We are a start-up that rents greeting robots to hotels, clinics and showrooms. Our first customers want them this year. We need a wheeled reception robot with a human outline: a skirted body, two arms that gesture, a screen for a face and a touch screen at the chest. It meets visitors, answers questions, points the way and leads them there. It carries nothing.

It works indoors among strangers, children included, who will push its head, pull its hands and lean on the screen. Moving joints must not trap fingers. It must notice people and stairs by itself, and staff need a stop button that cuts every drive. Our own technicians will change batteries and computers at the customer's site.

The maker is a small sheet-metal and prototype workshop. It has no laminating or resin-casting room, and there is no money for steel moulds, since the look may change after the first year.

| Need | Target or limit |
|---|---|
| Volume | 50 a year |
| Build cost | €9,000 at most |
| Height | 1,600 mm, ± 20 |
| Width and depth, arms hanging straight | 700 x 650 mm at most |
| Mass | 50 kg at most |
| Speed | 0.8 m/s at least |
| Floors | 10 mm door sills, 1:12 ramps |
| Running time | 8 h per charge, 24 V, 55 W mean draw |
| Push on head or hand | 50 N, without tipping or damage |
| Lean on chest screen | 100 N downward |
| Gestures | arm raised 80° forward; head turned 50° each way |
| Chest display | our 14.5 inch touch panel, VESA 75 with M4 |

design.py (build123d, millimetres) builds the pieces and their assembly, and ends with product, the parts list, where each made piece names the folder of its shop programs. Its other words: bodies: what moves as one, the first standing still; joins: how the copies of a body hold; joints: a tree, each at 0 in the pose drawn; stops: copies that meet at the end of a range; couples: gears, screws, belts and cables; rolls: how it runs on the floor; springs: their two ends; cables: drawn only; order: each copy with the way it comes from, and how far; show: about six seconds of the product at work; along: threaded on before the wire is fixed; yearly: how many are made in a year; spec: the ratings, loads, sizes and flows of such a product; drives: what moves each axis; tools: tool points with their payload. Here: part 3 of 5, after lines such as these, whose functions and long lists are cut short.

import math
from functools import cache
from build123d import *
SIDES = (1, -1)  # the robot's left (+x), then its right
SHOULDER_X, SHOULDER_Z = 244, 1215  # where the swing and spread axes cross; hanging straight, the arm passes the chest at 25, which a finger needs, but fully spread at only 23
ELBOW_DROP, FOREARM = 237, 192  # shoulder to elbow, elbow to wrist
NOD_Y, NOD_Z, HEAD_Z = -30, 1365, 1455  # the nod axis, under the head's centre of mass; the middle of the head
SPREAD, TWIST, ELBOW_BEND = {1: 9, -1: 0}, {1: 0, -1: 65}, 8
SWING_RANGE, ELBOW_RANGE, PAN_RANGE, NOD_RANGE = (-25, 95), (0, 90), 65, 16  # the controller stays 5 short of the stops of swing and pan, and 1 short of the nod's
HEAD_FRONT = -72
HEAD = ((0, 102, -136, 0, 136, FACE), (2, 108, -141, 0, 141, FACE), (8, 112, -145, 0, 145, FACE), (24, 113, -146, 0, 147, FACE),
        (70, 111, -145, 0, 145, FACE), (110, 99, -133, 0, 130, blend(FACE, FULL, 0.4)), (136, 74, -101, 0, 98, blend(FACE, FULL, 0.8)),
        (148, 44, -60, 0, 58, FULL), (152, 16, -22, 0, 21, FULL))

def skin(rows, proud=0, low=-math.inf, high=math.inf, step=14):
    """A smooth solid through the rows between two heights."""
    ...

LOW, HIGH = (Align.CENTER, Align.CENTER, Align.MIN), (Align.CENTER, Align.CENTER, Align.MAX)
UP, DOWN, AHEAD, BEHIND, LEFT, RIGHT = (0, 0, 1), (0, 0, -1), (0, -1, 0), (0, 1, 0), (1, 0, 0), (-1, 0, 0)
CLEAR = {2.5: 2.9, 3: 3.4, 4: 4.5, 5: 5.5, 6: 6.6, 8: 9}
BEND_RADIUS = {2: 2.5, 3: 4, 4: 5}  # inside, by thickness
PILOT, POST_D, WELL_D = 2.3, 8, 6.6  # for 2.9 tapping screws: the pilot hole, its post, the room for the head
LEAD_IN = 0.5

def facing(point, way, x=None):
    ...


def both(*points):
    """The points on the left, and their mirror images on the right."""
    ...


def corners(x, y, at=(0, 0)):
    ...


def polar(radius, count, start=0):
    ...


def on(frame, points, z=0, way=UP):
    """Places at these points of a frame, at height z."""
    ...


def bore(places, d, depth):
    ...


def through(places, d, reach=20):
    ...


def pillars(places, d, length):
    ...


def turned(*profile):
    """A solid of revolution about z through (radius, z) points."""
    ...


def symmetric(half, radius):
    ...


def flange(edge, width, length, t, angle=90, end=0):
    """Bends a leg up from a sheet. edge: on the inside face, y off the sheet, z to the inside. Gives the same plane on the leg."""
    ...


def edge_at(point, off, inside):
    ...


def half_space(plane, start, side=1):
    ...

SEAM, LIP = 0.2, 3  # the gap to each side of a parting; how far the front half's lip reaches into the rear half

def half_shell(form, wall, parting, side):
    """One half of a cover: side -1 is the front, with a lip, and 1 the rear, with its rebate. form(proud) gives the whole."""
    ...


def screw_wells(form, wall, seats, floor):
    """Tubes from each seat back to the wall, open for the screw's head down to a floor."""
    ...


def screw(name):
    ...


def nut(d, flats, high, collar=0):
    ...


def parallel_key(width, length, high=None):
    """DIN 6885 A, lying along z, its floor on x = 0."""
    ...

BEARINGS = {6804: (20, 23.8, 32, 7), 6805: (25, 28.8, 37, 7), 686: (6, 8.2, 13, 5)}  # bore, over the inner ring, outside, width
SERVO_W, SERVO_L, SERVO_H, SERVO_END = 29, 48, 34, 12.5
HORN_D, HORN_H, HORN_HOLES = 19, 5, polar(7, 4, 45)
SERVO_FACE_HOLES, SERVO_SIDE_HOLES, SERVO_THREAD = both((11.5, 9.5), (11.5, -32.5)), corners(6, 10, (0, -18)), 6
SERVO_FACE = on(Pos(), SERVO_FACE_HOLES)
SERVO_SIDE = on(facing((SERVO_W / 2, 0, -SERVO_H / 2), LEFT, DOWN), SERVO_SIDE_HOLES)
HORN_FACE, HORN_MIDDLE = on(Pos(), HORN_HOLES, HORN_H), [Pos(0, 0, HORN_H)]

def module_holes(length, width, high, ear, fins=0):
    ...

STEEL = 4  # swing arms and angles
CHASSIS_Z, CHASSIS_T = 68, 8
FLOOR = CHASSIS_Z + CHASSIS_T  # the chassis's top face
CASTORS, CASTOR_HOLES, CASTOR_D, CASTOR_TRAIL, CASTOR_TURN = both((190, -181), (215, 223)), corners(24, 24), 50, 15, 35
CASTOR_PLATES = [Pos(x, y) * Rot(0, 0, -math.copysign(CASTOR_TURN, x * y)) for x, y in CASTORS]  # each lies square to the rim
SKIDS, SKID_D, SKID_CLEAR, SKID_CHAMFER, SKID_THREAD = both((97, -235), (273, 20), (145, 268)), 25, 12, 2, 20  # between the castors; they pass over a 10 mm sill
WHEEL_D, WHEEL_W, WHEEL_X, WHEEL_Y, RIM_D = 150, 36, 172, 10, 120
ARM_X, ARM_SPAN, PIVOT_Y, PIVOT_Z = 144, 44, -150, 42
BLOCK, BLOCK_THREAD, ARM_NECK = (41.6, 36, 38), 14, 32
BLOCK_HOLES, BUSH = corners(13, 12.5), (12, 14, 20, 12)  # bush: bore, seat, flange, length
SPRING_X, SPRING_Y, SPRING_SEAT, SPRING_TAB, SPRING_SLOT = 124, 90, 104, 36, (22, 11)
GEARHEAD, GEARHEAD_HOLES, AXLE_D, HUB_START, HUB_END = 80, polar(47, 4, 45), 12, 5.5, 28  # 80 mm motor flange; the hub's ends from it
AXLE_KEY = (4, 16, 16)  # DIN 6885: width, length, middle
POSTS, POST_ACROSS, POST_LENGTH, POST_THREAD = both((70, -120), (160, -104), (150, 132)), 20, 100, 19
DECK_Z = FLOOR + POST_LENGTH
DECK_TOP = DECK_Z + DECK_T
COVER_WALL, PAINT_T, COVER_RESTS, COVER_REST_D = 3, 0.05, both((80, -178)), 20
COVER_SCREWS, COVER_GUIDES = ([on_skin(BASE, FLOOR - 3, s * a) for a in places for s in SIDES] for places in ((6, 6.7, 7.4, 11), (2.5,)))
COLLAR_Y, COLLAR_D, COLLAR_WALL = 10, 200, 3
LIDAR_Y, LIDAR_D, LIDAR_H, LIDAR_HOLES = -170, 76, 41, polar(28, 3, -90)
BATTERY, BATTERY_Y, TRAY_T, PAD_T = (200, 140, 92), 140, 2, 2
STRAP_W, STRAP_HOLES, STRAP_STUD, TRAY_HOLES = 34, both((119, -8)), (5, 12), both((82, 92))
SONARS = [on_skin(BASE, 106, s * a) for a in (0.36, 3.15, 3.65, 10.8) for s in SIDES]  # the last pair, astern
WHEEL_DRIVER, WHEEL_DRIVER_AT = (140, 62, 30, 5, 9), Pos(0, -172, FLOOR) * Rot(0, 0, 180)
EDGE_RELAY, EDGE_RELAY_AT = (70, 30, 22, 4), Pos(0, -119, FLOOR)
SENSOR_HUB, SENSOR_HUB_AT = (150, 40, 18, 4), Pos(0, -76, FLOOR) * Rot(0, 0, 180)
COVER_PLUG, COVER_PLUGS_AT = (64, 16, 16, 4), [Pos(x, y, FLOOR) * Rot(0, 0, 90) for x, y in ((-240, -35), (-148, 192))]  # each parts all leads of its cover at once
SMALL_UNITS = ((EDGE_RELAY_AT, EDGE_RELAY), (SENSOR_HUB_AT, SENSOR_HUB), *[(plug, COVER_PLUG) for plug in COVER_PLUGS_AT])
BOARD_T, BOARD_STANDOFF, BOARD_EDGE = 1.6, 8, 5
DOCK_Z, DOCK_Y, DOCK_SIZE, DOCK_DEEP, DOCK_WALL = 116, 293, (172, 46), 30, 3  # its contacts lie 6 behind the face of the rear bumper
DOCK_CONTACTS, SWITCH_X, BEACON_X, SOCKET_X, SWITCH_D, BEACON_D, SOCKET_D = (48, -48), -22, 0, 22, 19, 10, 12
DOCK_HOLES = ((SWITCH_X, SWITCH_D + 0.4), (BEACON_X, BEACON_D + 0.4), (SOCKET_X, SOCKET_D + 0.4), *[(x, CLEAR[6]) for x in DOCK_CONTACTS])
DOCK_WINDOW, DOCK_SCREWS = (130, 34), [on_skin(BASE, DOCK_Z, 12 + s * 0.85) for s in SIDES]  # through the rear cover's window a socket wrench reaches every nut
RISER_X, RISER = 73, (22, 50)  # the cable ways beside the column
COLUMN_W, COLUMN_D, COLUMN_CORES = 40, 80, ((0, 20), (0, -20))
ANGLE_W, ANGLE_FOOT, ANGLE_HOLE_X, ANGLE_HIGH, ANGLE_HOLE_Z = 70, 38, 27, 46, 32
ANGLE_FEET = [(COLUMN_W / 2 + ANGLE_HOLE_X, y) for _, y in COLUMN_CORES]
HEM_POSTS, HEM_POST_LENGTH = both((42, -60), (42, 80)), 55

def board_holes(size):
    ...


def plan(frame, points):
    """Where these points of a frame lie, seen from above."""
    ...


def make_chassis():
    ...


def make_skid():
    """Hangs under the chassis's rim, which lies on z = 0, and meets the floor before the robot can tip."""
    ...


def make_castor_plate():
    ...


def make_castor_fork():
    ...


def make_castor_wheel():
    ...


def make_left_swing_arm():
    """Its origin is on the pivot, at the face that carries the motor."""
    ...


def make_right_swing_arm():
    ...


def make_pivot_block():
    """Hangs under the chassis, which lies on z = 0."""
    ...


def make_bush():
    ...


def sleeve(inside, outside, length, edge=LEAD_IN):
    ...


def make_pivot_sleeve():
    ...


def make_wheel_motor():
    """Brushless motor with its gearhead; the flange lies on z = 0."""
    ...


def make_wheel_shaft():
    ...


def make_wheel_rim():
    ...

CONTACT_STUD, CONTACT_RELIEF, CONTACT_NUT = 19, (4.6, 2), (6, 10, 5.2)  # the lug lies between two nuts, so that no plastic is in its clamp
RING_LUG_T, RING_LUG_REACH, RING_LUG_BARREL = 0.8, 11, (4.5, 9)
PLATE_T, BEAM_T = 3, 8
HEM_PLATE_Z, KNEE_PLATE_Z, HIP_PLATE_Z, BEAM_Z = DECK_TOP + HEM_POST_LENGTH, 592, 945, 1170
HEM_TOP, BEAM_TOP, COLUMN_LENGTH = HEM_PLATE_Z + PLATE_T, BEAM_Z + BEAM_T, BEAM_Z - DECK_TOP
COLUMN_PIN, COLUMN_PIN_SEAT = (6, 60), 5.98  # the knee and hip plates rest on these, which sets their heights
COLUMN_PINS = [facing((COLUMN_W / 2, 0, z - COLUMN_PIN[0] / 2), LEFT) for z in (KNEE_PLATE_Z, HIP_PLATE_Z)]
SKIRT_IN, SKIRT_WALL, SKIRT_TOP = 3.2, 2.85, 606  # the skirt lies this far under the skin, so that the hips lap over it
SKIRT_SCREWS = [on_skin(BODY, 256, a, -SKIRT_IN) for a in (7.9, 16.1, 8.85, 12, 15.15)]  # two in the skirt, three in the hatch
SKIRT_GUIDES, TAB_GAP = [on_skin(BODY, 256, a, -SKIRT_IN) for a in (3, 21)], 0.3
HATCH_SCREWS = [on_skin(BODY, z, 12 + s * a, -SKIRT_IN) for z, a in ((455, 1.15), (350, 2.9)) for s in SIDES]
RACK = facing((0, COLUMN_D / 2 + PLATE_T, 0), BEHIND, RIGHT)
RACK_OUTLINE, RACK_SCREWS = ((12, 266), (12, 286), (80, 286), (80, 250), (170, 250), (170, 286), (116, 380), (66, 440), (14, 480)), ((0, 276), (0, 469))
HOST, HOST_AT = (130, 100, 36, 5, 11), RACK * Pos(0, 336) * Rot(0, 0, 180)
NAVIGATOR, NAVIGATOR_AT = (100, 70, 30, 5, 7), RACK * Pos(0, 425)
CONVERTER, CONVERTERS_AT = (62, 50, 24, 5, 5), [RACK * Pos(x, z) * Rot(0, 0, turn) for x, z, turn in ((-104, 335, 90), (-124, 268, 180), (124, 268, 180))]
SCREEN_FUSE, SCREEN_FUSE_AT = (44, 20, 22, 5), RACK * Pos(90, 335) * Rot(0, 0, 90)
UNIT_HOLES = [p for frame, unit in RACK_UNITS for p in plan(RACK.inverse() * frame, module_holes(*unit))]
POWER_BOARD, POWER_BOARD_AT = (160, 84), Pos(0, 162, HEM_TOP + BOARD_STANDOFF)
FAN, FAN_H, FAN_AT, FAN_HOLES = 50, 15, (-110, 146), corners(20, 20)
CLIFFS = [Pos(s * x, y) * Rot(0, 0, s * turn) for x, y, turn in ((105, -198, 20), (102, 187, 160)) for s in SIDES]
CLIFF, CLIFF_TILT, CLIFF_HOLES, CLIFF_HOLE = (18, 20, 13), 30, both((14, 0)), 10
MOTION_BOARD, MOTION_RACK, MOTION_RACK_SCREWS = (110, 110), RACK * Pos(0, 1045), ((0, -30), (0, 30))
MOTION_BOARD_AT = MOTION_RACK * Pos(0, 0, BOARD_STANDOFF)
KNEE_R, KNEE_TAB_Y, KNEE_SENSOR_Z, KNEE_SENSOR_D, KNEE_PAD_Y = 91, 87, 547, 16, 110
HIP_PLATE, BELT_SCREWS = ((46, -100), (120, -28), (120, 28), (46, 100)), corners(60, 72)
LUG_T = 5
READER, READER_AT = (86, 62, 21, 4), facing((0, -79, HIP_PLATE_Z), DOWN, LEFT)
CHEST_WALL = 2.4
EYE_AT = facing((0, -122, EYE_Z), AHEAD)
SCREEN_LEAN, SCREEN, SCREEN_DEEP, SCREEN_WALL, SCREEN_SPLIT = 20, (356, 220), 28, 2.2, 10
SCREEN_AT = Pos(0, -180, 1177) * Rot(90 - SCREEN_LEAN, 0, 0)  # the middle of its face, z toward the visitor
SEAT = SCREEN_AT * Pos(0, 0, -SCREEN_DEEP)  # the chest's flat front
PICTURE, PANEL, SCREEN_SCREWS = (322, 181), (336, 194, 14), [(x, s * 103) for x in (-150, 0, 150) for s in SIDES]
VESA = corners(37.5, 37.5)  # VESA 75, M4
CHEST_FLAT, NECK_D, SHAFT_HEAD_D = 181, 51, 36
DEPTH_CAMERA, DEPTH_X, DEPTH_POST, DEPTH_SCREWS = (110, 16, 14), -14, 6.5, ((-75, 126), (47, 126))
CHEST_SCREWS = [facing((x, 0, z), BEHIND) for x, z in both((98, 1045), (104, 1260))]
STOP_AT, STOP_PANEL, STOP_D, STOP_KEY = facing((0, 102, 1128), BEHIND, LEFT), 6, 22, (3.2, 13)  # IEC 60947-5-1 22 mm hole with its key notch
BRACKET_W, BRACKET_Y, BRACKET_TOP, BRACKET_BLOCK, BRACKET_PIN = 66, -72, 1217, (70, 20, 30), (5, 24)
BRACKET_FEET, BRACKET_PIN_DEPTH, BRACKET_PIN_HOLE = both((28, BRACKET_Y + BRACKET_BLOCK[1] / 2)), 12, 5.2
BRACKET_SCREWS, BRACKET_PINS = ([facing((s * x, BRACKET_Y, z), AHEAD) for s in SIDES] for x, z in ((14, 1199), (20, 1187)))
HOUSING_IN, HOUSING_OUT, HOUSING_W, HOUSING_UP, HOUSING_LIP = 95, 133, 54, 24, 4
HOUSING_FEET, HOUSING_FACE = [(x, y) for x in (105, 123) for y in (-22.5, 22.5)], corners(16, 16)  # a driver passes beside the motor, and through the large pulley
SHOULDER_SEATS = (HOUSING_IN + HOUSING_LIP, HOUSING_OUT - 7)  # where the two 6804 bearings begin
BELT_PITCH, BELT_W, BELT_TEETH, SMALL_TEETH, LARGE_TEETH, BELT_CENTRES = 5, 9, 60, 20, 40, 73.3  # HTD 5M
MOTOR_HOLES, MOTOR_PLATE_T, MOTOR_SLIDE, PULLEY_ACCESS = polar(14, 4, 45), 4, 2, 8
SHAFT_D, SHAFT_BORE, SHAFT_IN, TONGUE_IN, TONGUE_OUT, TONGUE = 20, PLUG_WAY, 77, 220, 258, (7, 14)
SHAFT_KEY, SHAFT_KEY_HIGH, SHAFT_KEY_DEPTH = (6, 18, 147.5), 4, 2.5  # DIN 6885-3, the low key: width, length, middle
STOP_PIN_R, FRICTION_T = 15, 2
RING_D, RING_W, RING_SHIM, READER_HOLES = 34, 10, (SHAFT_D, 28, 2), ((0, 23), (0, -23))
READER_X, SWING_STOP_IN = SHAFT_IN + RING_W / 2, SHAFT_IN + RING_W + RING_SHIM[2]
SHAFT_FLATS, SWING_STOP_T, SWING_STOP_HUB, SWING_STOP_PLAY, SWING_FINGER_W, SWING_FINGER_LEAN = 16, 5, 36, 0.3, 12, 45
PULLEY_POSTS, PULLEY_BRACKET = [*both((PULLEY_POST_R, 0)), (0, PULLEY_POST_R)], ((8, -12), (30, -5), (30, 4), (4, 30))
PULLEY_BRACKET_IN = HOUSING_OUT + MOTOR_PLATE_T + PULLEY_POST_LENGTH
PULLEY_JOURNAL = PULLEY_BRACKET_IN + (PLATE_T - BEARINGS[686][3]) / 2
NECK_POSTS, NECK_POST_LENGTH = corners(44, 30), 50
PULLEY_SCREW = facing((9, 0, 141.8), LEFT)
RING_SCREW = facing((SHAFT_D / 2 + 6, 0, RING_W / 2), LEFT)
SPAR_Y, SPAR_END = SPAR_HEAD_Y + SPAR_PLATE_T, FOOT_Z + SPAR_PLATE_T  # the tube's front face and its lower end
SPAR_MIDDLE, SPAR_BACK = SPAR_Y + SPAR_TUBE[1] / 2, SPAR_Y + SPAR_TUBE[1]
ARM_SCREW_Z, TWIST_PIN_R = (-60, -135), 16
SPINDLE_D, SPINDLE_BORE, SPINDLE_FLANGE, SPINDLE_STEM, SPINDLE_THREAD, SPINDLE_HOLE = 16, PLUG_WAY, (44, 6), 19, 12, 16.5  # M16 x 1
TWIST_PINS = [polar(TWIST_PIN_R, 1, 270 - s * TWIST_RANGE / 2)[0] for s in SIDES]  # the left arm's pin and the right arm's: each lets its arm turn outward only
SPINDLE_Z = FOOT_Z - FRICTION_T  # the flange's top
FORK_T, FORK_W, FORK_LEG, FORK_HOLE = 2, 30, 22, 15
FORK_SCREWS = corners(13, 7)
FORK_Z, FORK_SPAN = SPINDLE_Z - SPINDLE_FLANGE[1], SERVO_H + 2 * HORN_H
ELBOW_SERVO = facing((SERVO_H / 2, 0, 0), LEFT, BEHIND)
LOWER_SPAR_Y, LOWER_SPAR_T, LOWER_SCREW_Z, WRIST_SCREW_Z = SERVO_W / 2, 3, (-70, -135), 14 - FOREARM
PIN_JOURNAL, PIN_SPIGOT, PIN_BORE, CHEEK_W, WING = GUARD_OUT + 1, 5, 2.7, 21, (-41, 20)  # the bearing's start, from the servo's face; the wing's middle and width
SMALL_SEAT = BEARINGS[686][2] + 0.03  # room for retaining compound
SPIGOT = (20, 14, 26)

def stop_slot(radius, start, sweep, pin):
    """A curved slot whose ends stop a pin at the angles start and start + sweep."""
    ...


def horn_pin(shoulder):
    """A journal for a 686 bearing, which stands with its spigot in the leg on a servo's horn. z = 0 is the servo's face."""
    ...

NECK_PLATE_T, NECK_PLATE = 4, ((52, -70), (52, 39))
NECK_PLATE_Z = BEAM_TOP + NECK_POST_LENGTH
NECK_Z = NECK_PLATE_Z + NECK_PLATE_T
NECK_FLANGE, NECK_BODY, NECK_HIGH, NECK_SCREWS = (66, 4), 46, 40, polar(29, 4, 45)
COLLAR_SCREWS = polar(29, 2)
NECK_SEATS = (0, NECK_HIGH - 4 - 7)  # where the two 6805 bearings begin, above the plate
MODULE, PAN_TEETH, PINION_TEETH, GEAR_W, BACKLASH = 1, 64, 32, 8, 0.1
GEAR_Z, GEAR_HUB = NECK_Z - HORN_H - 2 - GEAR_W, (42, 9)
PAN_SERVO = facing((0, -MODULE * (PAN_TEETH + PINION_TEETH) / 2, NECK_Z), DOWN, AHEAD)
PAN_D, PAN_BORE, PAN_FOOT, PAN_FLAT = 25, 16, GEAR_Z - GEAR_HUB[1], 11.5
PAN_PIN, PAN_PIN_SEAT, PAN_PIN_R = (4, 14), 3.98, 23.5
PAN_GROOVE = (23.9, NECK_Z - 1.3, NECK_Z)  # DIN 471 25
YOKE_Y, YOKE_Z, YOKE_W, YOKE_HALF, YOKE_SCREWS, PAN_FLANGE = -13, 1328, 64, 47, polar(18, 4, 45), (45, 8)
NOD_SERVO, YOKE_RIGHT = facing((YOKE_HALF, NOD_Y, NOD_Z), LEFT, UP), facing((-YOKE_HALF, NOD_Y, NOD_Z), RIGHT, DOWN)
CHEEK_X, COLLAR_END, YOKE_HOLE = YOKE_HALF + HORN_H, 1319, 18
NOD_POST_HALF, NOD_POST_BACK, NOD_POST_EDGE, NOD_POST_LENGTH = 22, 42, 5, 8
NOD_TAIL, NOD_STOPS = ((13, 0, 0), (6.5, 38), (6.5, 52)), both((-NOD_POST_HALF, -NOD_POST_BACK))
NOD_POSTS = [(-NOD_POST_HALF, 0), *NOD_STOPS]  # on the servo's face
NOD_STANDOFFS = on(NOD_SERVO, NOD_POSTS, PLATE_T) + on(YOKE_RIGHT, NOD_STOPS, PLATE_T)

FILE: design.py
NOD_BRACKET, NOD_BRACKET_Z = [(NOD_POST_HALF + NOD_POST_EDGE, y) for y in (-NOD_POST_BACK - NOD_POST_EDGE, 11)], PLATE_T + NOD_POST_LENGTH
# The neck guard: its width, wall and underside; radius and reach, from straight down, of its front and rear faces about the nod axis
SHOE_W, SHOE_WALL, SHOE_Z, SHOE_FRONT, SHOE_REAR, SHOE_PLAY, SHOE_SCREWS = 60, 2, 1302, (51.5, -27), (81, 79), 1, both((20, -34))


@cache
def make_neck_plate():
    with BuildPart() as plate:
        with BuildSketch():
            add(symmetric(NECK_PLATE, 8))
            stop_slot(PAN_PIN_R, 90 - PAN_RANGE, 2 * PAN_RANGE, PAN_PIN[0])
        extrude(amount=NECK_PLATE_T)
        through([(0, 0)], 34)  # clears the circlip's lugs, and carries the bearing's outer ring
        through(NECK_POSTS, CLEAR[4])
        through(NECK_SCREWS + COLLAR_SCREWS, 3)
        through(plan(PAN_SERVO, [(0, 0)]), HORN_D + 1.5)
        through(plan(PAN_SERVO, SERVO_FACE_HOLES), CLEAR[2.5])
    return plate.part


@cache
def make_neck_housing():
    seat, (d, high), r = BEARINGS[6805][2] / 2, NECK_FLANGE, NECK_BODY / 2
    with BuildPart() as housing:
        add(turned((seat + LEAD_IN, 0), (d / 2, 0), (d / 2, high), (r, high), (r, NECK_HIGH - 1), (r - 1, NECK_HIGH), (seat - 2, NECK_HIGH),
                   (seat - 2, NECK_SEATS[1] + 7), (seat, NECK_SEATS[1] + 7), (seat, LEAD_IN)))
        through(NECK_SCREWS + COLLAR_SCREWS, CLEAR[3], high)
    return housing.part


@cache
def make_neck_spacer():
    return sleeve(33.5, 36.9, NECK_SEATS[1] - 7, 0.3)


@cache
def make_neck_inner_spacer():
    """Carries the pressing force from one inner ring to the other, past the balls."""
    return sleeve(PAN_D + 0.1, 28.6, NECK_SEATS[1] - 7, 0.3)


@cache
def make_pan_shaft():
    """Hollow for the head's cables."""
    r, (groove, start, end), (d, high), collar = PAN_D / 2, PAN_GROOVE, PAN_FLANGE, NECK_Z + NECK_SEATS[1] + 7
    with BuildPart() as shaft:
        add(turned((PAN_BORE / 2, PAN_FOOT), (r - 1.02, PAN_FOOT), (r - 0.02, PAN_FOOT + 1), (r - 0.02, start), (groove / 2, start), (groove / 2, end), (r, end), (r, collar), (14.25, collar),
                   (14.25, YOKE_Z - high), (d / 2, YOKE_Z - high), (d / 2, YOKE_Z - 0.5), (d / 2 - 0.5, YOKE_Z), (PAN_BORE / 2, YOKE_Z)))
        through(on(Pos(), YOKE_SCREWS, YOKE_Z), 4, high)
        with Locations((PAN_FLAT + 5, 0, PAN_FOOT)):
            Box(10, 20, GEAR_HUB[1], align=LOW, mode=Mode.SUBTRACT)  # for the gear's set screw
    return shaft.part


def spur_outline(teeth):
    """Involute teeth of 20 degrees, the first on +x."""
    pitch, angle = MODULE * teeth / 2, math.radians(20)
    base, root, tip = pitch * math.cos(angle), pitch - 1.25 * MODULE, pitch + MODULE

    def flank(r, side, k):
        roll = math.acos(min(base / r, 1))
        a = 2 * math.pi * k / teeth + side * ((math.pi * MODULE / 2 - BACKLASH) / (2 * pitch) + math.tan(angle) - angle - math.tan(roll) + roll)
        return r * math.cos(a), r * math.sin(a), 0

    edges = []
    for k in range(teeth):
        edges += [Edge.make_three_point_arc(*[flank(r, -1, k) for r in (root, pitch, tip)]), Edge.make_line(flank(tip, -1, k), flank(tip, 1, k)),
                  Edge.make_three_point_arc(*[flank(r, 1, k) for r in (tip, pitch, root)]), Edge.make_line(flank(root, 1, k), flank(root, -1, k + 1))]
    return Face(Wire(edges))


GEAR_SCREW, GEAR_SCREW_L = facing((PAN_FLAT + 8, 0, -GEAR_HUB[1] / 2), LEFT), 8


@cache
def make_pan_gear():
    with BuildPart() as gear:
        extrude(spur_outline(PAN_TEETH), GEAR_W, dir=UP)
        Cylinder(GEAR_HUB[0] / 2, GEAR_HUB[1], align=HIGH)
        through([(0, 0)], PAN_D)
        through([(0, PAN_PIN_R)], PAN_PIN_SEAT)
        through([GEAR_SCREW], 4, 10)
    return gear.part


@cache
def make_pan_pinion():
    with BuildPart() as pinion:
        extrude(spur_outline(PINION_TEETH), GEAR_W, dir=UP)
        Cylinder(HORN_D / 2 + 0.5, GEAR_W + 2, align=LOW)
        through(HORN_HOLES, CLEAR[2.5])
    return pinion.part


@cache
def make_neck_collar():
    r, foot = NECK_D / 2, NECK_Z + NECK_FLANGE[1]
    with BuildPart() as collar:
        with BuildSketch(Plane.XY.offset(foot)):
            RectangleRounded(NECK_FLANGE[0] + 2, 16, 4)
            Circle(r - 1, mode=Mode.SUBTRACT)
        extrude(amount=2)
        add(turned((r - 2.2, foot), (r, foot), (r, COLLAR_END - 1), (r - 1, COLLAR_END), (r - 2.2, COLLAR_END)))
        through(on(Pos(), COLLAR_SCREWS, foot), CLEAR[3], 3)
    return collar.part


@cache
def make_nod_yoke():
    r = BEND_RADIUS[PLATE_T]
    fold = YOKE_Z + PLATE_T + r
    with BuildPart() as yoke:
        with Locations((0, YOKE_Y, YOKE_Z)):
            Box(2 * (YOKE_HALF - r), YOKE_W, PLATE_T, align=LOW)
        for s in SIDES:
            flange(edge_at((s * (YOKE_HALF - r), YOKE_Y, YOKE_Z + PLATE_T), (s, 0, 0), UP), YOKE_W, NOD_Z + NOD_POST_HALF + NOD_POST_EDGE - fold, PLATE_T, end=5)
        through([(0, 0, YOKE_Z)], YOKE_HOLE, 5)
        through(on(Pos(), YOKE_SCREWS, YOKE_Z), CLEAR[4], 5)
        through(on(Pos(), SHOE_SCREWS, YOKE_Z), CLEAR[3], 5)
        through([NOD_SERVO], HORN_D + 1.5, 5)
        through(on(NOD_SERVO, SERVO_FACE_HOLES), CLEAR[2.5], 5)
        through(NOD_STANDOFFS, 3, 5)
        through([facing((-YOKE_HALF, NOD_Y, NOD_Z), LEFT)], SMALL_SEAT, 5)
    return yoke.part


@cache
def make_nod_bracket():
    """Finds its place on the stub before its screws are tightened."""
    with BuildPart() as bracket:
        with BuildSketch():
            add(symmetric(NOD_BRACKET, 5))
        extrude(amount=PLATE_T)
        through([(0, 0)], SMALL_SEAT)
        through(NOD_POSTS, CLEAR[3])
    return bracket.part


@cache
def make_nod_stub():
    return horn_pin(HORN_H + FRAME_T)

def about_nod(radius, angle):
    """y and z of a point at this angle behind straight down."""
    return NOD_Y + radius * math.sin(math.radians(angle)), NOD_Z - radius * math.cos(math.radians(angle))


@cache
def make_neck_guard():
    """Turns with the neck and fills the head's slot at every nod, so that no finger gets in.."""
    (near, start), (far, end), back = SHOE_FRONT, SHOE_REAR, YOKE_Y + YOKE_W / 2 + 1
    heel = math.degrees(math.acos((NOD_Z - SHOE_Z) / far))
    with BuildPart() as guard:
        for inset, half, mode in ((0, SHOE_W / 2, Mode.ADD), (SHOE_WALL, SHOE_W / 2 - SHOE_WALL, Mode.SUBTRACT)):
            front, rear = [about_nod(near - inset, a) for a in (start, 0, 6)], [about_nod(far - inset, a) for a in (heel, (heel + end) / 2, end)]
            with BuildSketch(Plane.YZ):
                with BuildLine():
                    ThreePointArc(front)
                    Polyline(front[-1], (-12 + inset / 2, rear[0][1]), rear[0])
                    ThreePointArc(rear)
                    Polyline(rear[-1], (back, YOKE_Z + inset), (YOKE_Y - YOKE_W / 2 - inset / 2, YOKE_Z + inset), front[0])
                make_face()
            extrude(amount=half, both=True, mode=mode)
        add(pillars(on(Pos(), SHOE_SCREWS, YOKE_Z, DOWN), POST_D, YOKE_Z - NOD_Z + near - 1))
        with Locations((0, YOKE_Y - YOKE_W / 2, about_nod(near - SHOE_WALL, start)[1])):
            Box(SHOE_W, 20, 20, align=(Align.CENTER, Align.MAX, Align.MIN), mode=Mode.SUBTRACT)  # room for the face panel's edge
        through([(0, 0, SHOE_Z)], NECK_D + 2 * SHOE_PLAY, 20)
        bore(on(Pos(), SHOE_SCREWS, YOKE_Z), PILOT, 9)
    return guard.part


NOD_SHIM = (6, 8, 1)
NOD_PIN, NOD_PIN_SHORT = NOD_SHIM[2] + BEARINGS[686][3], 0.1  # from the cheek to its head; it ends short of the cheek, so that its screw clamps inner ring and shim


@cache
def make_nod_pin():
    with BuildPart() as pin:
        add(turned((1.5, NOD_PIN_SHORT), (2.7, NOD_PIN_SHORT), (3, NOD_PIN_SHORT + 0.3), (3, NOD_PIN), (4, NOD_PIN), (4, NOD_PIN + 2.7), (3.7, NOD_PIN + 3), (1.5, NOD_PIN + 3)))
    return pin.part


# ---------------------------------------------------------------- head. Its origin is the middle of the face: y up, z back
HEAD_AT = facing((0, HEAD_FRONT, HEAD_Z), BEHIND, RIGHT)
HEAD_WALL, FACE_WALL, HEAD_SPLIT, GLASS_T = 2.4, 4.5, 24, 2
WINDOW = ((74, -118, 33), (74, 109, 56))  # the corners of the face, and their radii
SURROUND, SURROUND_W, SURROUND_GAP = ((99, -139, 56), (99, 133, 80)), 11, 41
CAMERA_Y, CAMERA_D, CAMERA_SCREWS, MIC_HOLES = 127, 15, both((36, 122)), both(*[(x, y) for x in (17, 23, 29) for y in (124, 129)])
FOREHEAD, FOREHEAD_W, FOREHEAD_DEEP = ((-27, 124), (0, 126), (27, 124)), 18, 0.5  # the sunk panel round camera and microphones
FACE_PANEL, FACE_PANEL_Y, FACE_PANEL_HOLES = (160, 238, 8), -5, corners(40, 45, (0, 5))
FRAME_T, FRAME_Z, FRAME_SCREWS = 3, FACE_WALL + FACE_PANEL[2], corners(92, 45, (0, 5))
HEAD_SCREWS = on(Pos(), both((94, -80), (90, 78)), HEAD_SPLIT)
FACE_DRIVER, FACE_DRIVER_AT = (70, 44, 14, 4), Pos(0, 18, FRAME_Z + FRAME_T)
EARS, EAR_D, EAR_HOLE, SPEAKER_D = [facing((s * 113, 0, 64), (s, 0, 0), UP) for s in SIDES], 62, 48, 40
NOD_AT = (NOD_Z - HEAD_Z, NOD_Y - HEAD_FRONT)  # the nod axis in the head
THROAT = 29  # where the neck's slot begins


def face_outline(shape, grow=0):
    (x, low, r), (_, high, q) = shape
    return symmetric([(x + grow, low - grow, r + grow), (x + grow, high + grow, q + grow)], 0)


def surround_outline(grow=0):
    with BuildSketch() as band:
        add(face_outline(SURROUND, grow))
        add(face_outline(SURROUND, -SURROUND_W - grow), mode=Mode.SUBTRACT)
        with Locations((0, SURROUND[1][1])):
            Rectangle(2 * (SURROUND_GAP - grow), 60, mode=Mode.SUBTRACT)
        fillet(band.vertices().filter_by(lambda v: v.Y > 100 and abs(abs(v.X) - SURROUND_GAP) < 1), 3)
    return band.sketch


@cache
def head_form(proud):
    whole = skin(HEAD, proud, step=7)
    return whole if proud > -HEAD_WALL else whole & half_space(Plane.XY, FACE_WALL)


@cache
def make_head_front():
    frame, camera = on(Pos(), FRAME_SCREWS, FRAME_Z), on(Pos(), CAMERA_SCREWS, FACE_WALL + 4)
    with BuildPart() as front:
        add(half_shell(head_form, HEAD_WALL, Plane.XY.offset(HEAD_SPLIT), -1))
        extrude(face_outline(WINDOW), FACE_WALL + 1, dir=UP, mode=Mode.SUBTRACT)
        extrude(face_outline(WINDOW, 2.75), GLASS_T + 0.1, dir=UP, mode=Mode.SUBTRACT)
        extrude(surround_outline(0.3), GLASS_T - 0.4, dir=UP, mode=Mode.SUBTRACT)
        with BuildSketch():
            SlotArc(Edge.make_three_point_arc(*FOREHEAD), FOREHEAD_W)
        extrude(amount=FOREHEAD_DEEP, mode=Mode.SUBTRACT)
        through([(0, CAMERA_Y)], CAMERA_D, 6)
        through(MIC_HOLES, 1.5, 6)
        add(pillars(on(Pos(), FRAME_SCREWS, FACE_WALL - 1), POST_D, FRAME_Z - FACE_WALL + 1))
        bore(frame, PILOT, 8.5)
        add(pillars(on(Pos(), CAMERA_SCREWS, FACE_WALL - 1), 5.5, 5))
        bore(camera, 1.7, 6)
        add(pillars([s * Rot(180, 0, 0) for s in HEAD_SCREWS], POST_D, HEAD_SPLIT - FACE_WALL + 1))
        bore(HEAD_SCREWS, PILOT, 13)
        with BuildPart(mode=Mode.PRIVATE) as throat:  # a tongue that slides under the neck guard
            with Locations((0, HEAD[3][2], THROAT)):
                Box(SHOE_W + 2 * (SHOE_PLAY - SEAM), 20, THROAT - HEAD_SPLIT + 2, align=HIGH)
        add((head_form(0) & throat.part).cut(head_form(-HEAD_WALL)))
    return front.part


@cache
def make_head_rear():
    with BuildPart() as rear:
        add(half_shell(head_form, HEAD_WALL, Plane.XY.offset(HEAD_SPLIT), 1))
        add([p.cut(head_form(-0.7 * HEAD_WALL)) for p in pillars([e * Rot(180, 0, 0) for e in EARS], EAR_D, 14)])
        through(EARS, EAR_HOLE, 16)
        screw_wells(head_form, HEAD_WALL, HEAD_SCREWS, 4)
        with Locations(facing((0, *NOD_AT), LEFT)):  # the slot that the neck guard fills
            Cylinder(SHOE_REAR[0] + SHOE_PLAY, SHOE_W + 2 * SHOE_PLAY, mode=Mode.SUBTRACT)
    return rear.part


@cache
def make_face_window():
    with BuildPart() as window:
        extrude(face_outline(WINDOW, 2.5), GLASS_T, dir=UP)
    return window.part


@cache
def make_face_surround():
    with BuildPart() as surround:
        extrude(surround_outline(), GLASS_T, dir=UP)
    return surround.part


@cache
def make_face_panel():
    with BuildPart() as panel:
        with Locations((0, FACE_PANEL_Y, FACE_WALL)):
            Box(*FACE_PANEL[:2], FACE_PANEL[2] - 1, align=LOW)
        add(pillars(on(Pos(), FACE_PANEL_HOLES, FRAME_Z, DOWN), 10, 2))
        bore(on(Pos(), FACE_PANEL_HOLES, FRAME_Z), 3, 5.5)
    return panel.part


@cache
def make_face_camera():
    """Camera with a microphone on each side."""
    with BuildPart() as camera:
        with BuildSketch(Plane.XY.offset(FACE_WALL + 4)):
            add(symmetric([(40, 118), (40, 127), (30, 135)], 2))
        extrude(amount=1.6)
        with Locations((0, CAMERA_Y, 0.5)):
            Cylinder(CAMERA_D / 2 - 0.3, FACE_WALL + 4, align=LOW)
        bore([facing((0, CAMERA_Y, 0), DOWN)], 7, 1.5)
        add(pillars(on(Pos(), both((23, 126.5)), FACE_WALL + 0.5), 9.7, 4))
        through(CAMERA_SCREWS, 2.4)
    return camera.part


@cache
def make_head_frame():
    """Carries the face."""
    r, (y, z) = BEND_RADIUS[FRAME_T], NOD_AT
    fold = CHEEK_X - r
    with BuildPart() as frame:
        with BuildSketch(Plane.XY.offset(FRAME_Z)):
            add(symmetric([(fold, y - 14, 0), (fold, y + 30), (99, -50), (99, 60), (60, 66)], 5))
            with Locations((0, -28)):
                RectangleRounded(50, 24, 6, mode=Mode.SUBTRACT)
        extrude(amount=FRAME_T)
        for s in SIDES:
            flange(edge_at((s * fold, y, FRAME_Z + FRAME_T), (s, 0, 0), UP), 28, z + 14 - FRAME_Z - FRAME_T - r, FRAME_T, end=12)
            with BuildSketch(Plane((s * CHEEK_X, y, z), x_dir=(0, s, 0), z_dir=(s, 0, 0))):
                add(symmetric(NOD_TAIL, 3))
            extrude(amount=FRAME_T)
        through(on(Pos(), FRAME_SCREWS + FACE_PANEL_HOLES, FRAME_Z), CLEAR[3], 4)
        through(on(FACE_DRIVER_AT, module_holes(*FACE_DRIVER)), 3, 4)
        through(on(facing((-CHEEK_X, y, z), RIGHT, UP), HORN_HOLES), CLEAR[2.5], 4)
        through([facing((-CHEEK_X, y, z), RIGHT)], PIN_SPIGOT, 4)
        through([facing((CHEEK_X, y, z), LEFT)], CLEAR[3], 4)
    return frame.part


@cache
def make_ear_cap():
    r, spigot = EAR_D / 2, EAR_HOLE / 2 - 0.15
    with BuildPart() as cap:
        with BuildSketch(Plane.XZ):
            with BuildLine():
                Polyline((r, 2), (r, 0), (spigot, 0), (spigot, -7), (spigot - 1, -8), (SPEAKER_D / 2 + 0.15, -8), (SPEAKER_D / 2 + 0.15, 0), (17, 0), (17, 3), (0, 4.5), (0, 6.5))
                TangentArc((0, 6.5), (r, 2), tangent=(1, 0))
            make_face()
        revolve(axis=Axis.Z)
        through([(0, 0), *polar(7, 6), *polar(14, 12)], 2.5, 8)
    return cap.part


@cache
def make_speaker():
    with BuildPart() as speaker:
        add(turned((0, -4), (6, -4), (17, 0), (SPEAKER_D / 2, 0), (SPEAKER_D / 2, -4), (12, -10), (12, -18), (0, -18)))
    return speaker.part


# ---------------------------------------------------------------- where every copy stands. Of a pair, the left one comes first
def nest(frames, places):
    return [f * p for f in frames for p in places]


def at(points, z, way=UP):
    return on(Pos(), points, z, way)


def lifted(places, z):
    return nest(places, [Pos(0, 0, z)])


def unit_screws(frames, unit):
    return nest(frames, at(module_holes(*unit), 2))


HERE, OVER = [Pos()], Rot(180, 0, 0)
FRONT_AND_REAR = [Pos(), Rot(0, 0, 180)]
CASTORS_AT, CLIFFS_AT, BATTERY_AT = at(CASTORS, CHASSIS_Z), nest([Pos(0, 0, HEM_PLATE_Z)], CLIFFS), Pos(0, BATTERY_Y, FLOOR)
BLOCKS_AT = at(both((ARM_X - ARM_SPAN / 2, PIVOT_Y)), CHASSIS_Z)
PIVOTS = [facing((s * ARM_X, PIVOT_Y, PIVOT_Z), (s, 0, 0), BEHIND) for s in SIDES]
AXLES = [facing((s * ARM_X, WHEEL_Y, WHEEL_D / 2), (s, 0, 0), BEHIND) for s in SIDES]
DOCK = {x: facing((x, DOCK_Y, DOCK_Z), BEHIND, LEFT) for x, _ in DOCK_HOLES}
CONTACT_BACKS, CONTACT_WASHER = [facing((x, DOCK_Y - DOCK_WALL, DOCK_Z), AHEAD, (x, 0, 0)) for x in DOCK_CONTACTS], (6.4, 12, 1.6)
CONTACT_LUGS = lifted(CONTACT_BACKS, CONTACT_WASHER[2] + CONTACT_NUT[2])
ANGLES_AT = nest(FRONT_AND_REAR, [Pos(COLUMN_W / 2, 0, DECK_TOP)]) + [Pos(COLUMN_W / 2, 0, z + PLATE_T) for z in (KNEE_PLATE_Z, HIP_PLATE_Z)]
SLOT_NUTS = nest(ANGLES_AT, [facing((0, y, ANGLE_HOLE_Z), LEFT, BEHIND) for _, y in COLUMN_CORES])
RACK_SEATS = on(RACK, RACK_SCREWS) + on(MOTION_RACK, MOTION_RACK_SCREWS)
HOUSINGS = [facing((0, 0, SHOULDER_Z), (s, 0, 0), (0, s, 0)) for s in SIDES]
SHAFTS = [facing((0, 0, SHOULDER_Z), (s, 0, 0), BEHIND) for s in SIDES]
MOTORS = nest(HOUSINGS, [Pos(0, -BELT_CENTRES, 0)])
MOTOR_SHAFTS = nest(MOTORS, [Rot(0, 0, -90)])
READERS = at(both((READER_X, 0)), BEAM_TOP)
TONGUES = [facing((s * SHOULDER_X, 0, SHOULDER_Z), BEHIND, (s, 0, 0)) for s in SIDES]
ARMS = [Pos(s * SHOULDER_X, 0, SHOULDER_Z) * Rot(0, -s * SPREAD[s], 0) for s in SIDES]
CUFFS = [arm * Rot(0, 0, s * TWIST[s]) for arm, s in zip(ARMS, SIDES)]
ELBOWS = lifted(CUFFS, -ELBOW_DROP)
FOREARMS = nest(ELBOWS, [Rot(-ELBOW_BEND, 0, 0)])
HORNS = [ELBOW_SERVO, ELBOW_SERVO * Pos(0, 0, -SERVO_H) * OVER]
GUARDS = nest(ELBOWS, [facing((s * SERVO_H / 2, 0, 0), (s, 0, 0), UP) for s in SIDES])
PINION_AT = Pos(*plan(PAN_SERVO, [(0, 0)])[0], GEAR_Z) * Rot(0, 0, 180 / PINION_TEETH)
NOD_PIN_AT = facing((-CHEEK_X, NOD_Y, NOD_Z), LEFT)
NOD_BEARINGS = [NOD_SERVO * Pos(0, 0, PIN_JOURNAL), NOD_PIN_AT * Pos(0, 0, NOD_SHIM[2])]
SPREAD_SPRING = (8.4, 18, 2, 2.1)  # the bolt, at 22 N m, squeezes with 15 kN: 41 N m of friction
TWIST_SPRING = (17, 24, 1.5, 1.6)  # the nut, at 25 N m, squeezes with 8 kN: 33 N m
AXLE_WASHER, NECK_STUD, STUD = (4.3, 16, 1.2), 8, 6

AT = {
    "Chassis": [Pos(0, 0, CHASSIS_Z)],
    "Skid": at(SKIDS, CHASSIS_Z),
    "Castor plate": lifted(CASTOR_PLATES, CHASSIS_Z),
    "Castor fork": CASTORS_AT,
    "Castor wheel": nest(CASTORS_AT, [facing((0, CASTOR_TRAIL, CASTOR_D / 2 - CHASSIS_Z), LEFT)]),
    "Pivot block": BLOCKS_AT,
    "Pivot bush": nest(BLOCKS_AT, [facing((s * BLOCK[0] / 2, 0, PIVOT_Z - CHASSIS_Z), (s, 0, 0)) for s in SIDES]),
    "Pivot sleeve": lifted(PIVOTS, -ARM_SPAN),
    "Pivot nut": nest(PIVOTS, [Pos(0, 0, -ARM_SPAN - STEEL) * OVER]),
    "Left swing arm": [Pos(ARM_X, PIVOT_Y, PIVOT_Z)],
    "Right swing arm": [Pos(-ARM_X, PIVOT_Y, PIVOT_Z)],
    "Wheel motor": AXLES,
    "Wheel shaft": AXLES,
    "Wheel key": nest(AXLES, [Pos(AXLE_D / 2 - 2.5, 0, AXLE_KEY[2])]),
    "Wheel rim": AXLES,
    "Tyre": lifted(AXLES, WHEEL_X - ARM_X),
    "Axle washer": lifted(AXLES, HUB_END),
    "Spring post": at(both((SPRING_X, SPRING_Y)), FLOOR),
    "Wheel spring": at(both((SPRING_X, SPRING_Y)), SPRING_SEAT),
    "Battery tray": [BATTERY_AT],
    "Battery pad": lifted([BATTERY_AT], TRAY_T),
    "Battery": lifted([BATTERY_AT], TRAY_T + PAD_T),
    "Battery strap": [BATTERY_AT * Pos(0, STRAP_HOLES[0][1], TRAY_T)],
    "Strap stud": on(BATTERY_AT, STRAP_HOLES),
    "Strap nut": on(BATTERY_AT, STRAP_HOLES, 2 * TRAY_T),
    "Wheel driver": [WHEEL_DRIVER_AT],
    "Sensor hub": [SENSOR_HUB_AT],
    "Edge relay": [EDGE_RELAY_AT],
    "Cover plug": COVER_PLUGS_AT,
    "Cliff sensor": CLIFFS_AT,
    "Cliff bush": lifted(CLIFFS_AT, PLATE_T),
    "Board standoff": on(POWER_BOARD_AT, board_holes(POWER_BOARD), -BOARD_STANDOFF) + on(MOTION_BOARD_AT, board_holes(MOTION_BOARD), -BOARD_STANDOFF),
    "Power board": [POWER_BOARD_AT],
    "Post": at(POSTS, FLOOR),
    "Deck": [Pos(0, 0, DECK_Z)],
    "Lidar": [Pos(0, LIDAR_Y, DECK_TOP)],
    "Cover rest": at(COVER_RESTS, DECK_TOP),
    "Deck liner": at(both((RISER_X, 0)), DECK_TOP),
    "Collar": [Pos(0, COLLAR_Y, DECK_TOP)],
    "Front cover": HERE,
    "Rear cover": HERE,
    "Front bumper": HERE,
    "Rear bumper": HERE,
    "Sonar": SONARS,
    "Dock panel": HERE,
    "Main switch": [DOCK[SWITCH_X]],
    "Switch nut": [DOCK[SWITCH_X] * Pos(0, 0, -DOCK_WALL) * OVER],
    "Charging socket": [DOCK[SOCKET_X]],
    "Socket nut": [DOCK[SOCKET_X] * Pos(0, 0, -DOCK_WALL) * OVER],
    "Dock receiver": [DOCK[BEACON_X]],
    "Dock contact": [DOCK[x] for x in DOCK_CONTACTS],
    "Contact washer": CONTACT_BACKS,
    "Contact nut": lifted(CONTACT_BACKS, CONTACT_WASHER[2]) + lifted(CONTACT_LUGS, RING_LUG_T),
    "Contact lug": CONTACT_LUGS,
    "Column": [Pos(0, 0, DECK_TOP)],
    "Column angle": ANGLES_AT,
    "Slot nut": SLOT_NUTS,
    "Column pin": lifted(COLUMN_PINS, -(COLUMN_W + COLUMN_PIN[1]) / 2),
    "Rack slot nut": lifted(RACK_SEATS, -PLATE_T),
    "Electronics rack": [RACK],
    "Motion rack": [MOTION_RACK],
    "Hem standoff": at(HEM_POSTS, DECK_TOP),
    "Hem plate": [Pos(0, 0, HEM_PLATE_Z)],
    "Plate liner": [p for z in (HEM_PLATE_Z, KNEE_PLATE_Z, HIP_PLATE_Z) for p in at(both((RISER_X, 0)), z + PLATE_T)],
    "Unit nut": on(RACK, UNIT_HOLES, -PLATE_T, DOWN),
    "Fan nut": on(Pos(*FAN_AT), FAN_HOLES, HEM_PLATE_Z, DOWN),
    "Skirt nut": nest(SKIRT_SCREWS, [Pos(0, 0, -SKIRT_WALL - TAB_GAP - PLATE_T) * OVER]),
    "Angle nut": at(ANGLE_FEET, KNEE_PLATE_Z, DOWN) + at(ANGLE_FEET, HIP_PLATE_Z, DOWN),
    "Belt nut": at(BELT_SCREWS, HIP_PLATE_Z, DOWN),
    "Host computer": [HOST_AT],
    "Navigation computer": [NAVIGATOR_AT],
    "Host converter": CONVERTERS_AT[:1],
    "Servo converter": CONVERTERS_AT[1:2],
    "Logic converter": CONVERTERS_AT[2:],
    "Screen fuse": [SCREEN_FUSE_AT],
    "Motion board": [MOTION_BOARD_AT],
    "Fan": [Pos(*FAN_AT, HEM_TOP)],
    "Knee plate": [Pos(0, 0, KNEE_PLATE_Z)],
    "Skirt": HERE,
    "Hatch frame": HERE,
    "Hatch": HERE,
    "Hip plate": [Pos(0, 0, HIP_PLATE_Z)],
    "Card reader": [READER_AT],
    "Hip shell": FRONT_AND_REAR,
    "Knee trim": FRONT_AND_REAR,
    "Range sensor": nest(FRONT_AND_REAR, [facing((0, -KNEE_PAD_Y, KNEE_SENSOR_Z), AHEAD)]),
    "Belt front": HERE,
    "Belt rear": HERE,
    "Presence sensor": [EYE_AT],
    "Shoulder beam": [Pos(0, 0, BEAM_Z)],
    "Shoulder housing": HOUSINGS,
    "Shoulder bearing outer": nest(HOUSINGS, [Pos(0, 0, z) for z in SHOULDER_SEATS]),
    "Shoulder bearing inner": nest(HOUSINGS, [Pos(0, 0, z) for z in SHOULDER_SEATS]),
    "Shoulder spacer": lifted(HOUSINGS, SHOULDER_SEATS[0] + BEARINGS[6804][3]),
    "Shoulder inner spacer": lifted(HOUSINGS, SHOULDER_SEATS[0] + BEARINGS[6804][3]),
    "Motor plate": lifted(HOUSINGS, HOUSING_OUT),
    "Shoulder motor": lifted(MOTORS, HOUSING_OUT),
    "Shoulder motor shaft": lifted(MOTOR_SHAFTS, HOUSING_OUT),
    "Small pulley": MOTOR_SHAFTS,
    "Pulley set screw": nest(MOTOR_SHAFTS, [PULLEY_SCREW]),
    "Pulley stub": MOTOR_SHAFTS,
    "Pulley bearing outer": lifted(MOTORS, PULLEY_JOURNAL),
    "Pulley bearing inner": lifted(MOTORS, PULLEY_JOURNAL),
    "Pulley standoff": nest(MOTORS, at(PULLEY_POSTS, HOUSING_OUT + MOTOR_PLATE_T)),
    "Pulley bracket": lifted(MOTORS, PULLEY_BRACKET_IN),
    "Shoulder belt": HOUSINGS,
    "Large pulley": SHAFTS,
    "Pulley spacer": lifted(SHAFTS, HOUSING_OUT),
    "Shoulder key": nest(SHAFTS, [Pos(SHAFT_D / 2 - SHAFT_KEY_DEPTH, 0, SHAFT_KEY[2])]),
    "Shoulder shaft": SHAFTS,
    "Shaft bush": nest(SHAFTS, [Pos(0, 0, SHAFT_IN) * OVER, Pos(0, 0, TONGUE_IN)]),
    "Shoulder circlip": lifted(SHAFTS, SHOULDER_SEATS[0] - 1.2),
    "Swing stop": lifted([facing((s * (SWING_STOP_IN + SWING_STOP_T / 2), 0, SHOULDER_Z), LEFT, BEHIND) for s in SIDES], -SWING_STOP_T / 2),
    "Encoder shim": lifted(SHAFTS, SHAFT_IN + RING_W),
    "Encoder ring": lifted(SHAFTS, SHAFT_IN),
    "Ring set screw": nest(lifted(SHAFTS, SHAFT_IN), [RING_SCREW]),
    "Encoder reader": READERS,
    "Spread pin": nest(TONGUES, [Pos(-STOP_PIN_R, 0, TONGUE[0])]),
    "Spread friction washer": lifted(TONGUES, TONGUE[1]),
    "Spread spring": lifted(TONGUES, SPAR_Y),
    "Spread nut": nest(TONGUES, [Pos(0, 0, TONGUE[0]) * OVER]),
    "Arm spar": ARMS,
    "Spar head": ARMS,
    "Spar foot": ARMS,
    "Left arm front": ARMS[:1],
    "Left arm rear": ARMS[:1],
    "Right arm front": ARMS[1:],
    "Right arm rear": ARMS[1:],
    "Twist spindle": lifted(CUFFS, SPINDLE_Z),
    "Spindle bush": lifted(CUFFS, SPINDLE_Z + SPINDLE_STEM),
    "Twist pin": [cuff * Pos(*pin, FORK_Z) for cuff, pin in zip(CUFFS, TWIST_PINS)],
    "Twist friction washer": lifted(CUFFS, SPINDLE_Z),
    "Twist spring": lifted(CUFFS, SPAR_END),
    "Twist nut": lifted(CUFFS, SPAR_END + TWIST_SPRING[3]),
    "Elbow fork": CUFFS,
    "Fork bush": nest(CUFFS, [Pos(0, 0, FORK_Z - FORK_T) * OVER]),
    "Cuff": CUFFS,
    "Elbow servo": nest(FOREARMS, [ELBOW_SERVO]),
    "Elbow horn": nest(ELBOWS, HORNS[:1]),
    "Elbow idler": nest(ELBOWS, HORNS[1:]),
    "Elbow guard": GUARDS,
    "Elbow pin": GUARDS,
    "Elbow bearing outer": lifted(GUARDS, PIN_JOURNAL),
    "Elbow bearing inner": lifted(GUARDS, PIN_JOURNAL),
    "Forearm spar": nest(FOREARMS, [facing((0, LOWER_SPAR_Y, 0), BEHIND, RIGHT)]),
    "Forearm front": FOREARMS,
    "Forearm rear": FOREARMS,
    "Left hand": lifted(FOREARMS[:1], -FOREARM),
    "Right hand": lifted(FOREARMS[1:], -FOREARM),
    "Screen bracket": HERE,
    "Bracket nut": lifted(BRACKET_SCREWS, PLATE_T),
    "Bracket block": HERE,
    "Bracket pin": lifted(BRACKET_PINS, -BRACKET_PIN_DEPTH),
    "Chest front": HERE,
    "Depth camera": lifted([SEAT], -CHEST_WALL),
    "Screen bezel": [SCREEN_AT],
    "Touch panel": [SCREEN_AT],
    "Screen back": [SCREEN_AT],
    "Chest rear": HERE,
    "Stop button": [STOP_AT],
    "Stop nut": [STOP_AT * Pos(0, 0, -STOP_PANEL) * OVER],
    "Stop contacts": [STOP_AT],
    "Neck standoff": at(NECK_POSTS, BEAM_TOP),
    "Neck plate": [Pos(0, 0, NECK_PLATE_Z)],
    "Neck housing": [Pos(0, 0, NECK_Z)],
    "Neck bearing outer": [Pos(0, 0, NECK_Z + z) for z in NECK_SEATS],
    "Neck bearing inner": [Pos(0, 0, NECK_Z + z) for z in NECK_SEATS],
    "Neck spacer": [Pos(0, 0, NECK_Z + BEARINGS[6805][3])],
    "Neck inner spacer": [Pos(0, 0, NECK_Z + BEARINGS[6805][3])],
    "Neck collar": HERE,
    "Pan shaft": HERE,
    "Pan circlip": [Pos(0, 0, NECK_Z - 1.2)],
    "Pan gear": [Pos(0, 0, GEAR_Z)],
    "Gear set screw": [Pos(0, 0, GEAR_Z) * GEAR_SCREW],
    "Pan pin": [Pos(0, PAN_PIN_R, GEAR_Z)],
    "Pan servo": [PAN_SERVO],
    "Pan horn": [PINION_AT * Pos(0, 0, NECK_Z - GEAR_Z) * OVER],
    "Pan pinion": [PINION_AT],
    "Nod yoke": HERE,
    "Neck guard": HERE,
    "Yoke bush": [Pos(0, 0, YOKE_Z + PLATE_T)],
    "Nod servo": [NOD_SERVO],
    "Nod horn": [NOD_SERVO],
    "Nod bearing outer": NOD_BEARINGS,
    "Nod bearing inner": NOD_BEARINGS,
    "Nod pin": [NOD_PIN_AT],
    "Nod shim": [NOD_PIN_AT],
    "Nod stub": [NOD_SERVO],
    "Nod standoff": NOD_STANDOFFS,
    "Nod bracket": lifted([NOD_SERVO], NOD_BRACKET_Z),
    "Head frame": [HEAD_AT],
    "Face panel": [HEAD_AT],
    "Face driver": [HEAD_AT * FACE_DRIVER_AT],
    "Face camera": [HEAD_AT],
    "Head front": [HEAD_AT],

    "Face window": [HEAD_AT],
    "Face surround": lifted([HEAD_AT], -0.5),
    "Head rear": [HEAD_AT],
    "Ear cap": nest([HEAD_AT], EARS),
    "Speaker": nest([HEAD_AT], EARS),
}

# Screws in the wheels, pulleys, gears, servos and arms are set with thread-locking compound, as are the nod and pulley standoffs, and the nod and elbow bearings in their seats
SCREWS = {
    "Castor screw": ("ISO7380 M6x10", nest(AT["Castor plate"], at(CASTOR_HOLES, -2, DOWN))),
    "Skid screw": ("ISO4762 M8x25", at(SKIDS, FLOOR)),
    "Block screw": ("ISO4762 M5x20", nest(BLOCKS_AT, at(BLOCK_HOLES, CHASSIS_T))),
    "Pivot bolt": ("ISO4762 M8x65", lifted(PIVOTS, STEEL)),
    "Wheel motor screw": ("ISO4762 M5x12", nest(AXLES, at(GEARHEAD_HOLES, STEEL))),
    "Axle screw": ("ISO4762 M4x10", lifted(AXLES, HUB_END + AXLE_WASHER[2])),
    "Spring post screw": ("ISO4762 M5x16", at(both((SPRING_X, SPRING_Y)), CHASSIS_Z, DOWN)),
    "Tray screw": ("ISO4762 M5x10", on(BATTERY_AT, TRAY_HOLES, TRAY_T)),
    "Driver screw": ("ISO7380 M4x6", unit_screws([WHEEL_DRIVER_AT], WHEEL_DRIVER)),
    "Sensor screw": ("ISO7380 M3x6", [p for frame, unit in SMALL_UNITS for p in unit_screws([frame], unit)]),
    "Cliff screw": ("ISO7380 M3x6", nest(CLIFFS_AT, at(CLIFF_HOLES, -2, DOWN))),
    "Board screw": ("ISO7380 M3x6", lifted(AT["Board standoff"], BOARD_STANDOFF + BOARD_T)),
    "Post screw": ("ISO4762 M8x20", at(POSTS, CHASSIS_Z, DOWN) + at(POSTS, DECK_TOP)),
    "Lidar screw": ("ISO4762 M3x10", on(Pos(0, LIDAR_Y), LIDAR_HOLES, DECK_Z, DOWN)),
    "Cover screw": ("ISO7380 M4x12", lifted(COVER_SCREWS, PAINT_T)),
    "Dock screw": ("TAPPING 2.9x9.5", nest(DOCK_SCREWS, [Pos(0, 0, -COVER_WALL) * OVER])),
    "Column screw": ("ISO4762 M8x25", at(COLUMN_CORES, DECK_Z, DOWN) + at(COLUMN_CORES, BEAM_TOP)),
    "Angle screw": ("ISO4762 M5x10", nest(ANGLES_AT, at([(ANGLE_HOLE_X, y) for _, y in COLUMN_CORES], STEEL))),
    "Slot screw": ("ISO4762 M6x12", lifted(SLOT_NUTS, STEEL)),
    "Hem screw": ("ISO7380 M5x12", at(HEM_POSTS, DECK_Z, DOWN) + at(HEM_POSTS, HEM_TOP)),
    "Rack screw": ("ISO7380 M6x10", RACK_SEATS),
    "Unit screw": ("ISO7380 M4x8", on(RACK, UNIT_HOLES, 2)),
    "Fan screw": ("ISO4762 M4x20", on(Pos(*FAN_AT), FAN_HOLES, HEM_TOP + FAN_H)),
    "Skirt screw": ("ISO7380 M3x8", SKIRT_SCREWS[:2]),
    "Hatch hem screw": ("ISO7380 M3x8", SKIRT_SCREWS[2:]),
    "Hatch screw": ("TAPPING 2.9x9.5", HATCH_SCREWS),
    "Card reader screw": ("ISO7380 M3x6", unit_screws([READER_AT], READER)),
    "Belt screw": ("ISO7380 M4x10", at(BELT_SCREWS, HIP_PLATE_Z + PLATE_T + LUG_T)),
    "Housing screw": ("ISO4762 M5x16", [facing((s * x, y, BEAM_Z), DOWN) for s in SIDES for x, y in HOUSING_FEET]),
    "Motor plate screw": ("ISO4762 M4x12", nest(HOUSINGS, at(HOUSING_FACE, HOUSING_OUT + MOTOR_PLATE_T))),
    "Shoulder motor screw": ("ISO4762 M3x10", nest(MOTORS, at(MOTOR_HOLES, HOUSING_OUT + MOTOR_PLATE_T))),
    "Pulley bracket screw": ("ISO7380 M4x10", nest(MOTORS, at(PULLEY_POSTS, PULLEY_BRACKET_IN + PLATE_T))),
    "Encoder screw": ("ISO7380 M3x6", nest(READERS, at(READER_HOLES, 2))),
    "Spread bolt": ("ISO4762 M8x25", lifted(TONGUES, SPAR_Y + SPREAD_SPRING[3])),
    "Arm screw": ("TAPPING 2.9x25", nest(ARMS, [facing((0, SPAR_BACK + 3, z), BEHIND) for z in ARM_SCREW_Z])),
    "Fork screw": ("ISO4762 M3x8", nest(CUFFS, at(FORK_SCREWS, FORK_Z - FORK_T, DOWN))),
    "Elbow screw": ("ISO7380 M2.5x6", nest(nest(ELBOWS, HORNS), lifted(HORN_FACE, FORK_T))),
    "Elbow pin screw": ("ISO4762 M2.5x14", lifted(GUARDS, PIN_JOURNAL + BEARINGS[686][3])),
    "Spar screw": ("ISO7380 M2.5x8", nest(AT["Elbow servo"], lifted(SERVO_SIDE, LOWER_SPAR_T))),
    "Forearm screw": ("TAPPING 2.9x16", nest(FOREARMS, [facing((0, LOWER_SPAR_Y + LOWER_SPAR_T + 3, z), BEHIND) for z in LOWER_SCREW_Z])),
    "Wrist screw": ("TAPPING 2.9x25", nest(FOREARMS, [facing((0, SPIGOT[1] / 2 + 3, WRIST_SCREW_Z), BEHIND)])),
    "Bracket block screw": ("ISO4762 M5x40", at(BRACKET_FEET, BEAM_TOP + BRACKET_BLOCK[2])),
    "Bracket screw": ("ISO4762 M5x25", nest(BRACKET_SCREWS, [Pos(0, 0, -BRACKET_BLOCK[1]) * OVER])),
    "Depth camera screw": ("TAPPING 2.9x9.5", on(SEAT, DEPTH_SCREWS, -CHEST_WALL - DEPTH_POST - 2, DOWN)),
    "Bezel screw": ("TAPPING 2.9x13", on(SCREEN_AT, SCREEN_SCREWS, -SCREEN_SPLIT - 8, DOWN)),
    "VESA screw": ("ISO4762 M4x16", on(SEAT, VESA, -CHEST_WALL - PLATE_T, DOWN)),
    "Chest screw": ("TAPPING 2.9x13", lifted(CHEST_SCREWS, 4)),
    "Neck plate screw": ("ISO7380 M4x10", at(NECK_POSTS, NECK_Z)),
    "Neck screw": ("ISO4762 M3x8", at(NECK_SCREWS, NECK_Z + NECK_FLANGE[1])),
    "Collar screw": ("ISO4762 M3x10", at(COLLAR_SCREWS, NECK_Z + NECK_FLANGE[1] + 2)),
    "Servo screw": ("ISO7380 M2.5x8", nest([PAN_SERVO], lifted(SERVO_FACE, NECK_PLATE_T)) + nest([NOD_SERVO], lifted(SERVO_FACE, PLATE_T))),
    "Pinion screw": ("ISO4762 M2.5x14", on(PINION_AT, HORN_HOLES, 0, DOWN)),
    "Yoke screw": ("ISO7380 M4x10", at(YOKE_SCREWS, YOKE_Z + PLATE_T)),
    "Neck guard screw": ("TAPPING 2.9x9.5", at(SHOE_SCREWS, YOKE_Z + PLATE_T)),
    "Nod screw": ("ISO7380 M2.5x6", nest([NOD_SERVO], lifted(HORN_FACE, FRAME_T))),
    "Nod pin screw": ("ISO4762 M3x10", [NOD_PIN_AT * Pos(0, 0, -FRAME_T) * OVER]),
    "Nod stub screw": ("ISO4762 M2.5x14", lifted(NOD_BEARINGS[:1], BEARINGS[686][3])),
    "Nod bracket screw": ("ISO7380 M3x8", on(NOD_SERVO, NOD_POSTS, NOD_BRACKET_Z + PLATE_T)),
    "Face panel screw": ("ISO7380 M3x8", on(HEAD_AT, FACE_PANEL_HOLES, FRAME_Z + FRAME_T)),
    "Face driver screw": ("ISO7380 M3x5", unit_screws(AT["Face driver"], FACE_DRIVER)),
    "Face camera screw": ("TAPPING 2.2x6.5", on(HEAD_AT, CAMERA_SCREWS, FACE_WALL + 4 + BOARD_T)),
    "Frame screw": ("TAPPING 2.9x9.5", on(HEAD_AT, FRAME_SCREWS, FRAME_Z + FRAME_T)),
    "Head screw": ("TAPPING 2.9x13", nest([HEAD_AT], lifted(HEAD_SCREWS, 4))),
}
AT |= {name: places for name, (_, places) in SCREWS.items()}


def make_screw(name):
    return screw(SCREWS[name][0])


if __name__ == "__main__":
    assembly = Compound(children=[
        *[p * make_chassis() for p in AT["Chassis"]],  # Chassis
        *[p * make_skid() for p in AT["Skid"]],  # Skid
        *[p * make_castor_plate() for p in AT["Castor plate"]],  # Castor plate
        *[p * make_castor_fork() for p in AT["Castor fork"]],  # Castor fork
        *[p * make_castor_wheel() for p in AT["Castor wheel"]],  # Castor wheel
        *[p * make_pivot_block() for p in AT["Pivot block"]],  # Pivot block
        *[p * make_bush() for p in AT["Pivot bush"]],  # Pivot bush
        *[p * make_pivot_sleeve() for p in AT["Pivot sleeve"]],  # Pivot sleeve
        *[p * nut(8, 13, 6.8, 2.4) for p in AT["Pivot nut"]],  # Pivot nut
        *[p * make_left_swing_arm() for p in AT["Left swing arm"]],  # Left swing arm
        *[p * make_right_swing_arm() for p in AT["Right swing arm"]],  # Right swing arm
        *[p * make_wheel_motor() for p in AT["Wheel motor"]],  # Wheel motor
        *[p * make_wheel_shaft() for p in AT["Wheel shaft"]],  # Wheel shaft
        *[p * parallel_key(*AXLE_KEY[:2]) for p in AT["Wheel key"]],  # Wheel key
        *[p * make_wheel_rim() for p in AT["Wheel rim"]],  # Wheel rim
